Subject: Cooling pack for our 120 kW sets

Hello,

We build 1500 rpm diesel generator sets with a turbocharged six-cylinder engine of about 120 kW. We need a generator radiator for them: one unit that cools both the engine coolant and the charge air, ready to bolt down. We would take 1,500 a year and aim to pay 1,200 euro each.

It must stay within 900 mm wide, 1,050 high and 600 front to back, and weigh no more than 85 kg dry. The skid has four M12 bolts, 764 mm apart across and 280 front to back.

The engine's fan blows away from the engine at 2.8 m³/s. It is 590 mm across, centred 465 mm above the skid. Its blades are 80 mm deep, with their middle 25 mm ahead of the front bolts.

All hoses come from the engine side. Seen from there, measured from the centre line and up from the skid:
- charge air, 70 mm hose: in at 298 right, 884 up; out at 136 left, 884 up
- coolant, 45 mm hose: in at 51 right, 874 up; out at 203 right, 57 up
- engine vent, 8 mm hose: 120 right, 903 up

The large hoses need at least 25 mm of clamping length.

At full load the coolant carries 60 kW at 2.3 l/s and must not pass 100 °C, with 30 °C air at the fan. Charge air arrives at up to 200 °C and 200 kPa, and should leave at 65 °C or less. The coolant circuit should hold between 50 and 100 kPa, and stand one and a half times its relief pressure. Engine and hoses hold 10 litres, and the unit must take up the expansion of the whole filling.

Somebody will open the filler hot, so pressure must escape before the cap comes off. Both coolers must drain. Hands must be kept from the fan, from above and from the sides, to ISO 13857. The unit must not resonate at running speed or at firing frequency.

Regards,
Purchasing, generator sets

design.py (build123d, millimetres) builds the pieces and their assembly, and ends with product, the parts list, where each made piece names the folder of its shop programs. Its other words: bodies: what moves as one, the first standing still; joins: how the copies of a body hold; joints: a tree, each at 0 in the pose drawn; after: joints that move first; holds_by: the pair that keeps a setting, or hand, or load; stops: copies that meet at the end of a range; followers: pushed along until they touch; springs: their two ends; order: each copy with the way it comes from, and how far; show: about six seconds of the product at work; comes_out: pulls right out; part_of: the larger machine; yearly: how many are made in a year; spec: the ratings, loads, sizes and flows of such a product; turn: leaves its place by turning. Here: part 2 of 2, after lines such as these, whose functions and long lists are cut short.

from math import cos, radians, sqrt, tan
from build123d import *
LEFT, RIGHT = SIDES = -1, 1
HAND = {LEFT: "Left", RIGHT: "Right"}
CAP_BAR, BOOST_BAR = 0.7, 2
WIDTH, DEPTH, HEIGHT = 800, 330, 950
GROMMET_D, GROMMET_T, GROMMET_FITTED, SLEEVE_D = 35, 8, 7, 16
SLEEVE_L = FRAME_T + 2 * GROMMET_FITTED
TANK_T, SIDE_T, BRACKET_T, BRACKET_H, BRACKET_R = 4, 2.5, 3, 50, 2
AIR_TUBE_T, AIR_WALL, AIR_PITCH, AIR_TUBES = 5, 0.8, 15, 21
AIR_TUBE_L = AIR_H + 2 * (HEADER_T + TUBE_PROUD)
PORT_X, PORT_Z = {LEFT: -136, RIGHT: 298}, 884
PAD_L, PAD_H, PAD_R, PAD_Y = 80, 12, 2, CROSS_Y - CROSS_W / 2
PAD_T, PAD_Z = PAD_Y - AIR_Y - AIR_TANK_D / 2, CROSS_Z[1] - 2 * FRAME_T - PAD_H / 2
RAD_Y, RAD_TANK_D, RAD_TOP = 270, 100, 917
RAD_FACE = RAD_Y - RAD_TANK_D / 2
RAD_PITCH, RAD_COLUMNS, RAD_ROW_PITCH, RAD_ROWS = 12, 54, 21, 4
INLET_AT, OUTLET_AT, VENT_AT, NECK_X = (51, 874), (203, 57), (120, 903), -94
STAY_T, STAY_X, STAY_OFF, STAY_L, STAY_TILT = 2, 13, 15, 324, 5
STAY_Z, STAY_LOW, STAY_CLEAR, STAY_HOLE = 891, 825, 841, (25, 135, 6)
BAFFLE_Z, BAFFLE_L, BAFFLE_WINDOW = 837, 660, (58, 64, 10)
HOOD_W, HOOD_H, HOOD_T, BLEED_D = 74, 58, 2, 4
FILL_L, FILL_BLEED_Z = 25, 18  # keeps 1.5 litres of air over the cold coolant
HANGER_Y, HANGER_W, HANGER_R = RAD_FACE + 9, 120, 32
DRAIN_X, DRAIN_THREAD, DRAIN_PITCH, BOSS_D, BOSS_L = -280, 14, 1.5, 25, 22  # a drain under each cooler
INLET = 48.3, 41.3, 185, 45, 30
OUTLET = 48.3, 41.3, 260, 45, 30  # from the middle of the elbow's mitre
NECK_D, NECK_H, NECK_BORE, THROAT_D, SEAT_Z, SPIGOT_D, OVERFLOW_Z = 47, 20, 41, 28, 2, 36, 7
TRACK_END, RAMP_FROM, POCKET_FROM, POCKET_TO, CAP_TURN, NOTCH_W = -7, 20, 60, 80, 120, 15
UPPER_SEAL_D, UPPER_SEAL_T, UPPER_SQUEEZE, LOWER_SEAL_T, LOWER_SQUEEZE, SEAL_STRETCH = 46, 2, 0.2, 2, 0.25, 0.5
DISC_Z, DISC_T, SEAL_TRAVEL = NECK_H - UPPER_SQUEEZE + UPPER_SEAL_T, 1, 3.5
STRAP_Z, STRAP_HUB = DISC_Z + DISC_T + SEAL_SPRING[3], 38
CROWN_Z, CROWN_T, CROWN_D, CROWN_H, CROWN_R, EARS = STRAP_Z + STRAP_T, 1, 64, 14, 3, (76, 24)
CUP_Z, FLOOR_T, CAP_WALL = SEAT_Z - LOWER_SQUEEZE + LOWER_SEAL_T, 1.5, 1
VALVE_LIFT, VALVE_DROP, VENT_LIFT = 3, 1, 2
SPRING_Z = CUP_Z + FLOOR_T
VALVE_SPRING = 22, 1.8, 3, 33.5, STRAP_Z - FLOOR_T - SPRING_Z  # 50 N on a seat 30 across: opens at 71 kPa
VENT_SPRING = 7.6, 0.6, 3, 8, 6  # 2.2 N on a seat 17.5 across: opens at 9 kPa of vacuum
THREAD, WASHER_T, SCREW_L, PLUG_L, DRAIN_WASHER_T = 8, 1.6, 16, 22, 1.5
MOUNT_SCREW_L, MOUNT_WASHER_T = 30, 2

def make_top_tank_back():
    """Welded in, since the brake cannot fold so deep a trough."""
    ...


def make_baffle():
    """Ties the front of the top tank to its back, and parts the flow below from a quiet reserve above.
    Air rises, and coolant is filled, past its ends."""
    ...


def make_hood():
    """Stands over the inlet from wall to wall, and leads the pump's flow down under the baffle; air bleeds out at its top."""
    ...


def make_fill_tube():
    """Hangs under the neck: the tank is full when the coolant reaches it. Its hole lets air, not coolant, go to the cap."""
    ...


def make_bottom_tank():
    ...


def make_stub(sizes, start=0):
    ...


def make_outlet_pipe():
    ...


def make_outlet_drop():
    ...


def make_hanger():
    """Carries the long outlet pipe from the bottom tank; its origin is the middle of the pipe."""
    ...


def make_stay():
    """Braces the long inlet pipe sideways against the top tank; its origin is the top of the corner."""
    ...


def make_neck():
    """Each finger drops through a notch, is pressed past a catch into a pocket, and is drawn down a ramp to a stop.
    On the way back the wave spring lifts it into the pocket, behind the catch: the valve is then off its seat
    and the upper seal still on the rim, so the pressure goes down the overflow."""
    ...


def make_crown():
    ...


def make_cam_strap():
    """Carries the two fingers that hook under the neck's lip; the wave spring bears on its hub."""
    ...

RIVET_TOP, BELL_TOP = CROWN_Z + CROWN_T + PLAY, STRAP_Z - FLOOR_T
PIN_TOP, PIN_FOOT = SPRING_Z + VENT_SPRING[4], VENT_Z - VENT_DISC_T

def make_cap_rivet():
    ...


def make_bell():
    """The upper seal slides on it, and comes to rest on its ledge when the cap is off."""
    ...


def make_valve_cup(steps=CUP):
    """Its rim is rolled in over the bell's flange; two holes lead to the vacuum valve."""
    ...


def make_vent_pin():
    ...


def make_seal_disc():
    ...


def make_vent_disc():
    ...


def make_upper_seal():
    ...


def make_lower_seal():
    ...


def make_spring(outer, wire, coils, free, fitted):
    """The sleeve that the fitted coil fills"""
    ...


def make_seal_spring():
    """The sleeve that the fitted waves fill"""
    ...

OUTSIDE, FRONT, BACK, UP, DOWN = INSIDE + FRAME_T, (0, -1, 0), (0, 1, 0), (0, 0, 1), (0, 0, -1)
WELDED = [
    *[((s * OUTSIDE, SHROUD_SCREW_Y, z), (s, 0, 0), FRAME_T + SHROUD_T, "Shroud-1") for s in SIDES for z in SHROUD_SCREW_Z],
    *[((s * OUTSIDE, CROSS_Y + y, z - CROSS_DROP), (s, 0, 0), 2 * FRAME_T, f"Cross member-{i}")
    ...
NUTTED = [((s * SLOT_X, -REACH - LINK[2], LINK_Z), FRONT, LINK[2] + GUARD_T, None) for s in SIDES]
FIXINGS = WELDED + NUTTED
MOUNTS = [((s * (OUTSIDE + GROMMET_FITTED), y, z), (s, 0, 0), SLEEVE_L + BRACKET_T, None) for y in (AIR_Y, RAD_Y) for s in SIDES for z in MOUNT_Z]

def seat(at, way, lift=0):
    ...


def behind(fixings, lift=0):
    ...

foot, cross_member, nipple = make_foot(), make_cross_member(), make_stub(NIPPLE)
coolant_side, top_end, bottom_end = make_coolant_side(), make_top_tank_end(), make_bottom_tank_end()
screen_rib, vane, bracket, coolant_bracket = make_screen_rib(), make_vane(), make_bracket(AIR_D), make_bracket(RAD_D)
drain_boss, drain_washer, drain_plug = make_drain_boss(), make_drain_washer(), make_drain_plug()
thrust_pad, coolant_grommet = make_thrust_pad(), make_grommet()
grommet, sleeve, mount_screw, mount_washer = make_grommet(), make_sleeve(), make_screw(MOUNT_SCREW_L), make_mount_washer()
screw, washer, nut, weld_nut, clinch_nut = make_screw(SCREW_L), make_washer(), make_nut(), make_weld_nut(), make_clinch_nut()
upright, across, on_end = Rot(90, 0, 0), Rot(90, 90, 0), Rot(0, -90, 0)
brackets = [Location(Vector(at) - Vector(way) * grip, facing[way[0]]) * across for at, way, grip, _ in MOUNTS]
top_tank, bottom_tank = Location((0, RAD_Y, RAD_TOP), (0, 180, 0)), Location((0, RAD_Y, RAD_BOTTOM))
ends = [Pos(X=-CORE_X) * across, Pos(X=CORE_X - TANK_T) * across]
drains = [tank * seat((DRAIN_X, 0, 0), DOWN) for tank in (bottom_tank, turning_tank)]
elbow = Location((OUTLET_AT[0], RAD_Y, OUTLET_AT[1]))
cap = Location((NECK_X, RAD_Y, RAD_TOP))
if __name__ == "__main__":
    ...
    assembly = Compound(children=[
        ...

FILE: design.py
        top_tank * Pos(0, RAD_TANK_D / 2, TANK_T) * upright * make_top_tank_back(),  # Top tank back-1
        Location((0, RAD_Y, BAFFLE_Z)) * make_baffle(),  # Baffle-1
        Location((INLET_AT[0], RAD_Y, BAFFLE_Z + TANK_T + HOOD_H), (180, 0, 0)) * make_hood(),  # Inlet hood-1
        cap * Pos(Z=-TANK_T - FILL_L) * make_fill_tube(),  # Fill tube-1
        bottom_tank * make_bottom_tank(),  # Bottom tank-1

        *[top_tank * end * top_end for end in ends],  # Top tank end
        *[bottom_tank * end * bottom_end for end in ends],  # Bottom tank end
        Location((INLET_AT[0], RAD_FACE + TANK_T, INLET_AT[1])) * upright * make_stub(INLET),  # Inlet pipe-1
        elbow * make_outlet_drop(),  # Outlet drop-1
        elbow * upright * Rot(Z=180) * make_outlet_pipe(),  # Outlet pipe-1
        Location((OUTLET_AT[0], HANGER_Y + TANK_T, OUTLET_AT[1])) * upright * make_hanger(),  # Outlet hanger-1
        Location((VENT_AT[0], RAD_FACE + TANK_T, VENT_AT[1])) * upright * nipple,  # Nipple-1
        cap * seat((0, NECK_BORE / 2, OVERFLOW_Z), BACK) * nipple,  # Nipple-2
        Location((STAY_X, RAD_FACE - STAY_OFF, STAY_Z)) * make_stay(),  # Inlet stay-1
        *[at * drain_boss for at in drains],  # Drain boss
        *[at * Pos(Z=BOSS_L) * drain_washer for at in drains],  # Drain washer
        *[at * Pos(Z=BOSS_L + DRAIN_WASHER_T) * drain_plug for at in drains],  # Drain plug

        *[at * bracket for at in brackets[:4]],  # Bracket
        *[at * coolant_bracket for at in brackets[4:]],  # Coolant bracket
        *[seat(at, way, -SLEEVE_L / 2) * grommet for at, way, *_ in MOUNTS[:4]],  # Grommet
        *[seat(at, way, -SLEEVE_L / 2) * coolant_grommet for at, way, *_ in MOUNTS[4:]],  # Coolant grommet
        *[seat(at, way, -SLEEVE_L) * sleeve for at, way, *_ in MOUNTS],  # Sleeve
        *[seat(at, way) * mount_washer for at, way, *_ in MOUNTS],  # Mount washer
        *[seat(at, way, MOUNT_WASHER_T) * mount_screw for at, way, *_ in MOUNTS],  # Mount screw
        *[Location((PORT_X[s], PAD_Y, PAD_Z)) * upright * thrust_pad for s in SIDES],  # Thrust pad

        cap * make_neck(),  # Filler neck-1
        cap * Pos(Z=CROWN_Z) * make_crown(),  # Cap crown-1
        cap * Pos(Z=STRAP_Z) * make_cam_strap(),  # Cam strap-1
        cap * make_cap_rivet(),  # Cap rivet-1
        cap * Pos(Z=DISC_Z + DISC_T) * make_seal_spring(),  # Seal spring-1
        cap * Pos(Z=DISC_Z) * make_seal_disc(),  # Seal disc-1
        cap * Pos(Z=DISC_Z - UPPER_SEAL_T) * make_upper_seal(),  # Upper seal-1
        cap * make_bell(),  # Bell-1
        cap * Pos(Z=SPRING_Z) * make_spring(*VALVE_SPRING),  # Valve spring-1
        cap * make_valve_cup(),  # Valve cup-1
        cap * Pos(Z=CUP_Z - LOWER_SEAL_T) * make_lower_seal(),  # Lower seal-1
        cap * make_vent_pin(),  # Vent pin-1
        cap * Pos(Z=SPRING_Z) * make_spring(*VENT_SPRING),  # Vent spring-1
        cap * Pos(Z=PIN_FOOT) * make_vent_disc(),  # Vent disc-1

        *[seat(at, way, WASHER_T) * screw for at, way, *_ in FIXINGS],  # Screw
        *[at * washer for at in [seat(*fixing[:2]) for fixing in FIXINGS] + behind(NUTTED)],  # Washer
        *[at * weld_nut for at in behind(WELDED)],  # Weld nut
        *[at * clinch_nut for at in behind(MOUNTS)],  # Clinch nut
        *[at * nut for at in behind(NUTTED, WASHER_T)],  # Nut
    ])


# Joins and order of assembly; weld beads and braze fillets are not drawn
TO_LEFT, TO_RIGHT = (-1, 0, 0), (1, 0, 0)


def copies(name, first, last):
    return [f"{name}-{i}" for i in range(first, last + 1)]


def put(names, way=UP, travel=30):
    return {"put": names.split(", ") if isinstance(names, str) else names, "from": way, "travel": travel}


def group(name, first, *steps):
    return {"group": name, "steps": [{"put": first.split(", ") if isinstance(first, str) else first}, *steps]}


def made(material, finish, names, **more):
    return {name: {"folder": name.lower().replace(" ", "_"), "material": material, "finish": finish, **more} for name in names.split(", ")}


def bought(name, material, finish, **more):
    return {"bought": name, "material": material, "finish": finish, **more}


def thread(d, pitch, start, end, male=False):
    return [{"male": male, "d": d, "pitch": pitch, "from": [0, 0, start], "to": [0, 0, end]}]


joins, order = [], []


def join(kind, copy, others):
    joins.extend([copy, other, kind] for other in (others.split(", ") if isinstance(others, str) else others))

def nuts_on(host):
    """Projection-welds the nuts of one piece, and gives the steps that put them there."""
    nuts = [(f"Weld nut-{i}", way) for i, (_, way, _, on) in enumerate(WELDED, 1) if on == host]
    join("weld", host, [name for name, _ in nuts])
    return [put([name for name, w in nuts if w == way], [-c for c in way], 10) for way in sorted({w for _, w in nuts})]

def brackets_on(channels, name, first, side, nuts_before=0):
    """A bracket with its clinch nut is TIG welded into each half of a side channel."""
    steps = []
    for i, half in enumerate(channels, first):
        bracket, nut = f"{name}-{i}", f"Clinch nut-{nuts_before + i}"
        join("press", bracket, nut)  # the sheet also flows into a groove of the shank
        join("weld", bracket, half)
        order.append(group(f"mount {nuts_before + i}", bracket, put(nut, (-side, 0, 0), 10)))
        steps.append(put(f"@mount {nuts_before + i}", (side, 0, 0)))
    return steps


def mounts(name, side):
    return [f"{name}-{i}" for i, (_, way, *_) in enumerate(MOUNTS, 1) if way[0] == side]


def screws(way):
    numbers = [i for i, fixing in enumerate(FIXINGS, 1) if fixing[1] == way]
    return [put([f"{name}-{i}" for i in numbers], way, 20) for name in ("Washer", "Screw")]


# Charge air cooler: each bank is furnace brazed, then its tank is TIG welded on
for k, s in enumerate(SIDES):
    tubes = copies("Air tube", k * AIR_TUBES + 1, (k + 1) * AIR_TUBES)
    inner = copies("Inner fin", 2 * k * AIR_TUBES + 1, 2 * (k + 1) * AIR_TUBES)
    fins = copies("Air fin", 2 * k * (AIR_TUBES + 1) + 1, 2 * (k + 1) * (AIR_TUBES + 1))
    headers, channels = [copies(name, 2 * k + 1, 2 * k + 2) for name in ("Air header", "Air side channel")]
    roof, front, back = [f"{HAND[s]} air tank {name}-1" for name in ("roof", "front", "back")]
    for half in 0, 1:
        walls = [f"Middle plate-{k + 1}", *tubes, channels[half]]
        joins += [[tube, fin, "braze"] for tube, fin in zip(tubes, inner[half::2])]
        joins += [[fin, wall, "braze"] for i, fin in enumerate(fins[half::2]) for wall in walls[i:i + 2]]
        join("braze", headers[half], walls[1:])
    vanes = copies("Vane", 3 * k + 1, 3 * k + 3)
    join("weld", roof, [front, back])
    join("weld", back, vanes)
    join("weld", front, [*vanes, f"Air port-{k + 1}"])
    join("weld", headers[1], [roof, front, back])
    join("weld", headers[0], ["Turning tank-1", f"Turning tank end-{k + 1}"])
    order += [group(f"air core {k + 1}", tubes, put(inner[::2], DOWN, AIR_TUBE_L / 2), put(inner[1::2], UP, AIR_TUBE_L / 2), put(fins, FRONT, 70),
                    put(walls[0], (-s, 0, 0)), put(channels, (s, 0, 0)), put(headers[0], DOWN), put(headers[1])),
              group(f"air tank {k + 1}", roof, put(back, BACK), put(vanes, DOWN, 60), put(front, FRONT), put(f"Air port-{k + 1}", FRONT))]
    steps = brackets_on(channels, "Bracket", 2 * k + 1, s)
    order.append(group(f"bank {k + 1}", f"@air core {k + 1}", put(f"@air tank {k + 1}"), *steps))
join("weld", "Turning tank-1", "Turning tank end-1, Turning tank end-2, Drain boss-2")
join("weld", "Air header-1", "Air header-3")
# TIG stitches on both edges, between the heights of the mounts; the upper tanks stay apart, so the hot bank can grow past the cold one
join("weld", "Middle plate-1", "Middle plate-2")
order += [group("turning tank", "Turning tank-1", put(copies("Turning tank end", 1, 2), UP, 60), put("Drain boss-2", DOWN)),
          group("air cooler", "@bank 1", put("@bank 2", TO_RIGHT), put("@turning tank", DOWN), put("Drain washer-2", DOWN), put("Drain plug-2", DOWN))]

# Radiator: brazed core, TIG welded tanks
tubes, fins = copies("Coolant tube", 1, RAD_COLUMNS * RAD_ROWS), copies("Coolant fin", 1, RAD_COLUMNS + 1)
channels = copies("Coolant side channel", 1, 4)
walls = [channels[:2], *[tubes[i:i + RAD_ROWS] for i in range(0, len(tubes), RAD_ROWS)], channels[2:]]
for i, fin in enumerate(fins):
    join("braze", fin, walls[i] + walls[i + 1])
for half in 0, 1:
    join("braze", f"Coolant header-{half + 1}", tubes + channels[half::2])
join("weld", "Top tank-1", "Top tank back-1, Top tank end-1, Top tank end-2, Inlet pipe-1, Nipple-1, Filler neck-1, Fill tube-1, Inlet stay-1, Baffle-1")
join("weld", "Bottom tank-1", "Bottom tank end-1, Bottom tank end-2, Outlet drop-1, Outlet hanger-1, Drain boss-1")
join("weld", "Coolant header-2", "Top tank-1, Top tank back-1, Top tank end-1, Top tank end-2")
join("weld", "Top tank back-1", "Top tank end-1, Top tank end-2, Baffle-1")
join("weld", "Outlet pipe-1", "Outlet drop-1, Outlet hanger-1")
join("weld", "Coolant header-1", "Bottom tank-1, Bottom tank end-1, Bottom tank end-2")
joins += [["Filler neck-1", "Nipple-2", "weld"], ["Inlet stay-1", "Inlet pipe-1", "weld"], ["Baffle-1", "Inlet hood-1", "weld"]]
steps = brackets_on(walls[0], "Coolant bracket", 1, LEFT, 4) + brackets_on(walls[-1], "Coolant bracket", 3, RIGHT, 4)
order += [
    group("coolant core", tubes, put(fins, FRONT, 90), put(walls[0], TO_LEFT), put(walls[-1], TO_RIGHT),
          put("Coolant header-1", DOWN), put("Coolant header-2")),
    group("neck", "Filler neck-1", put("Nipple-2", BACK)),
    group("baffle", "Baffle-1", put("Inlet hood-1")),
    group("top tank", "Top tank-1", put("@neck"), put("Fill tube-1", DOWN),  # both are welded from inside, while the back is open
          put("Top tank back-1", BACK), put("Top tank end-1", TO_RIGHT), put("Top tank end-2", TO_LEFT),
          put("Inlet pipe-1, Nipple-1", FRONT), put("@baffle", DOWN, 120), put("Inlet stay-1", TO_LEFT, 60)),
    group("elbow", "Outlet drop-1", put("Outlet pipe-1", FRONT), put("Outlet hanger-1", FRONT, 240)),
    group("bottom tank", "Bottom tank-1", put("Bottom tank end-1, Bottom tank end-2", UP, 80), put("Drain boss-1", DOWN), put("@elbow", DOWN)),
    group("radiator", "@coolant core", put("@top tank"), put("@bottom tank", DOWN), *steps, put("Drain washer-1", DOWN), put("Drain plug-1", DOWN))]

# Steel weldments: MIG, with projection-welded nuts
for k, s in enumerate(SIDES):
    hand, feet = HAND[s], copies("Foot", 2 * k + 1, 2 * k + 2)
    grommets = copies("Grommet", 2 * k + 1, 2 * k + 2) + copies("Coolant grommet", 2 * k + 1, 2 * k + 2)
    join("weld", f"{hand} upright-1", feet)
    join("weld", f"{hand} top guard-1", f"{hand} side guard-1")
    order += [group(f"upright {k + 1}", f"{hand} upright-1", *nuts_on(f"{hand} upright-1"), put(feet, DOWN),
                    put(grommets, (s, 0, 0)), put(mounts("Sleeve", s), (s, 0, 0))),
              group(f"cross member {k + 1}", f"Cross member-{k + 1}", *nuts_on(f"Cross member-{k + 1}")),
              group(f"guard {k + 1}", f"{hand} side guard-1", *nuts_on(f"{hand} side guard-1"),
                    put(f"{hand} top guard-1"), *nuts_on(f"{hand} top guard-1"))]
join("glue", "Cross member-2", copies("Thrust pad", 1, 2))  # with neutral-cure silicone adhesive, after coating
join("weld", "Outlet screen-1", copies("Screen rib", 1, 2))
order += [group("shroud", "Shroud-1", *nuts_on("Shroud-1")), group("screen", "Outlet screen-1", put(copies("Screen rib", 1, 2), BACK))]

# Pressure cap: the strap is spot welded to the crown, which turns on the rivet, so the seals are not scuffed
join("weld", "Cap crown-1", "Cam strap-1")
join("stake", "Cap rivet-1", "Bell-1")
join("stake", "Vent pin-1", "Vent disc-1")
join("glue", "Right top guard-1", "Label-1")
CAP, SPRING_SEAT = [NECK_X, RAD_Y, RAD_TOP], [NECK_X, RAD_Y, RAD_TOP + SPRING_Z]
order += [
    group("valve", "Valve cup-1", put("Lower seal-1", DOWN), put("Vent spring-1"), put("Vent disc-1", DOWN), put("Vent pin-1")),
    group("crown", "Cap crown-1", put("Cam strap-1", DOWN)),
    group("cap", "Bell-1", put("Upper seal-1"), put("Seal disc-1"), put("Seal spring-1"), put("@crown"), put("Cap rivet-1"),
          put("Valve spring-1", DOWN), put("@valve", DOWN)),
    {"put": ["@upright 1"]}, put("@radiator", TO_RIGHT), put("@cross member 1", TO_RIGHT), put("@cross member 2", TO_RIGHT),
    put(copies("Thrust pad", 1, 2), FRONT),
    {"put": ["@air cooler"], "path": [[GROMMET_T - 2, 0, 0], [0, -200, 0]]}, put("@shroud", FRONT, 100), put("@upright 2", TO_RIGHT),
    *screws(TO_LEFT), *screws(TO_RIGHT), *[put(mounts(name, s), (s, 0, 0), 40) for s in SIDES for name in ("Mount washer", "Mount screw")],
    put("@guard 1", FRONT, 100), put("@guard 2", FRONT, 100), put("Guard link-1", FRONT), *screws(UP), *screws(FRONT),
    put(copies("Washer", len(FIXINGS) + 1, len(FIXINGS) + 2), BACK, 20), put("Nut-1, Nut-2", BACK, 20),
    put("@screen", BACK), *screws(BACK), put("Label-1"),
    {**put("@cap"), "turn": {"at": CAP, "axis": UP, "angle": CAP_TURN}}]

IN_MOUTH = 45  # each flow begins and ends this far inside its stubs
BLACK, BARE, ZINC = "#1d1e22 paint", "aluminium", "yellow zinc"
product = {
    "name": "Generator radiator with charge air cooler",
    "yearly": 1500,
    "part_of": "diesel generator set",
    "pieces": {
        **made("mild steel S235", BLACK, "Left upright, Right upright, Foot, Cross member, Shroud, Left top guard, Right top guard, "
               "Left side guard, Right side guard, Guard link, Outlet screen, Screen rib"),
        **made("aluminium 3003-H14", BARE, "Air tube, Coolant tube"),
        **made("aluminium 6061-T6", BARE, "Air port, Fill tube"),
        **made("aluminium 3003 brazing sheet", BARE, "Air fin, Inner fin, Air header, Middle plate, Air side channel, "
               "Coolant fin, Coolant header, Coolant side channel"),
        **made("aluminium 5052-H32", BARE, "Left air tank roof, Right air tank roof, Left air tank front, Right air tank front, "
               "Left air tank back, Right air tank back, Turning tank, Turning tank end, Bracket, Coolant bracket, Vane, Baffle, Inlet hood"),
        **made("aluminium 5052-H32", BLACK, "Top tank, Top tank back, Bottom tank, Top tank end, Bottom tank end, Inlet stay, Outlet hanger"),
        **made("aluminium 6061-T6", BLACK, "Inlet pipe, Outlet drop, Outlet pipe, Nipple, Filler neck, Drain boss"),
        **made("free-cutting steel 11SMnPb30", ZINC, "Sleeve"),
        **made("steel DC01", ZINC, "Cap crown"),
        **made("steel HC340LA", ZINC, "Cam strap"),  # bears the push of both springs
        **made("brass C260", "brass", "Cap rivet, Valve cup, Vent pin", set=True),
        **made("brass C260", "brass", "Vent disc"),
        **made("brass CW617N", "brass", "Bell"),
        **made("stainless steel 304", "stainless steel", "Seal disc, Valve spring, Vent spring"),  # the springs are of hard-drawn spring wire
        **made("rubber EPDM", "black rubber", "Upper seal, Lower seal"),  # 40 Shore A, so that the spring and the fingers can squeeze them
        **made("silicone", "black rubber", "Thrust pad"),  # 60 Shore A; it bears the heat of the inlet tank
        "Screw": {"bought": f"ISO4017 M8x{SCREW_L} with locking patch DIN 267-28", "finish": ZINC},
        "Washer": {"bought": "ISO7089 M8", "finish": ZINC},
        "Mount screw": {"bought": f"ISO4017 M8x{MOUNT_SCREW_L} with locking patch DIN 267-28", "finish": ZINC},
        "Mount washer": bought("mudguard washer 8.4 x 35 x 2", "steel", ZINC),
        "Grommet": bought("anti-vibration grommet 35 x 16 for a 25 hole in 2.5 sheet, 45 Shore A", "rubber EPDM", "black rubber"),
        # Harder, so that the full radiator does not ring at the set's running speed
        "Coolant grommet": bought("anti-vibration grommet 35 x 16 for a 25 hole in 2.5 sheet, 65 Shore A, colour coded", "rubber EPDM", "black rubber"),
        "Seal spring": bought("crest-to-crest wave spring 35 x 26, 14 free, 12 N/mm", "stainless spring steel 301", "stainless steel"),
        "Nut": {"bought": "ISO4032 M8", "finish": ZINC},
        "Weld nut": bought("square weld nut DIN 928 M8", "mild steel S235", BLACK, threads=thread(THREAD, 1.25, 0, 6.5)),
        "Clinch nut": bought("self-clinching nut M8", "steel", "zinc steel", threads=thread(THREAD, 1.25, -1.4, 5.5)),
        "Drain plug": bought("flanged drain plug M14x1.5x22", "steel", ZINC, threads=thread(DRAIN_THREAD, DRAIN_PITCH, 0, -PLUG_L, male=True)),
        "Drain washer": bought("sealing washer DIN 7603 A14x18", "aluminium", BARE),
        "Label": bought("self-adhesive rating label 106 x 70", "PET", "white plastic")},
    "bodies": {"frame": [], "cap": ["Cap rivet-1", "Bell-1", "Valve spring-1", "Seal spring-1"], "seal": ["Seal disc-1", "Upper seal-1"],
               "crown": ["Cap crown-1", "Cam strap-1"], "valve": ["Valve cup-1", "Lower seal-1", "Vent spring-1"],
               "vent": ["Vent pin-1", "Vent disc-1"]},
    "joins": joins,
    "joints": [
        {"name": "lift", "type": "slide", "on": "frame", "moves": "cap", "at": CAP, "axis": UP, "range": [0, 60], "comes_out": True, "holds_by": "hand",
         "after": {"turn": CAP_TURN}},
        {"name": "turn", "type": "hinge", "on": "cap", "moves": "crown", "at": CAP, "axis": UP, "range": [0, CAP_TURN],
         "holds_by": ["Cam strap-1", "Filler neck-1"]},  # by friction, under the push of both springs
        {"name": "follow", "type": "slide", "on": "cap", "moves": "seal", "at": CAP, "axis": DOWN, "range": [0, SEAL_TRAVEL]},
        # The range is that on the neck; off it, the valve drops VALVE_DROP until its rim meets the bell's flange
        {"name": "relief", "type": "slide", "on": "cap", "moves": "valve", "at": CAP, "axis": UP, "range": [0, VALVE_LIFT]},
        {"name": "vacuum", "type": "slide", "on": "valve", "moves": "vent", "at": CAP, "axis": DOWN, "range": [0, VENT_LIFT]}],
    "stops": [{"joint": "turn", "at": 0, "between": ["Cam strap-1", "Filler neck-1"]},
              {"joint": "follow", "at": SEAL_TRAVEL, "between": ["Upper seal-1", "Bell-1"]},
              {"joint": "relief", "at": VALVE_LIFT, "between": ["Valve cup-1", "Bell-1"]},
              {"joint": "vacuum", "at": VENT_LIFT, "between": ["Vent pin-1", "Valve cup-1"]}],
    "followers": [{"joint": "follow", "between": ["Upper seal-1", "Filler neck-1"], "toward": 1}],
    "springs": [{"copy": "Seal spring-1", "from": ["seal", [NECK_X, RAD_Y, RAD_TOP + DISC_Z + DISC_T]], "to": ["cap", [NECK_X, RAD_Y, RAD_TOP + STRAP_Z]]},
                {"copy": "Valve spring-1", "from": ["valve", SPRING_SEAT], "to": ["cap", [NECK_X, RAD_Y, RAD_TOP + BELL_TOP]]},
                {"copy": "Vent spring-1", "from": ["valve", SPRING_SEAT], "to": ["vent", [NECK_X, RAD_Y, RAD_TOP + PIN_TOP]]}],
    "order": order,
    "show": [{"move": {"turn": CAP_TURN}, "seconds": 1}, {"move": {"lift": 60}, "seconds": 1}, {"move": {"relief": VALVE_LIFT}, "seconds": 0.5},
             {"move": {"relief": 0, "vacuum": VENT_LIFT}, "seconds": 0.5}, {"move": {"vacuum": 0}, "seconds": 0.5}, {"move": {"lift": 0}, "seconds": 1.5},
             {"move": {"turn": 0}, "seconds": 1}],
    "spec": {
        "size": [WIDTH, None, HEIGHT], "grams": 76000,
        "loads": [{"in": "Top tank-1", "bar": CAP_BAR}, {"in": "Left air tank roof-1", "bar": BOOST_BAR}],
        "flows": [
            {"of": "water", "bar": CAP_BAR, "bore": 38,
             "in": [INLET_AT[0], RAD_FACE - INLET[2] + IN_MOUTH, INLET_AT[1]], "out": [OUTLET_AT[0], RAD_Y - OUTLET[2] + IN_MOUTH, OUTLET_AT[1]]},
            {"of": "air", "bar": BOOST_BAR, "bore": 55, "in": [PORT_X[RIGHT], IN_MOUTH, PORT_Z], "out": [PORT_X[LEFT], IN_MOUTH, PORT_Z]}]},
}
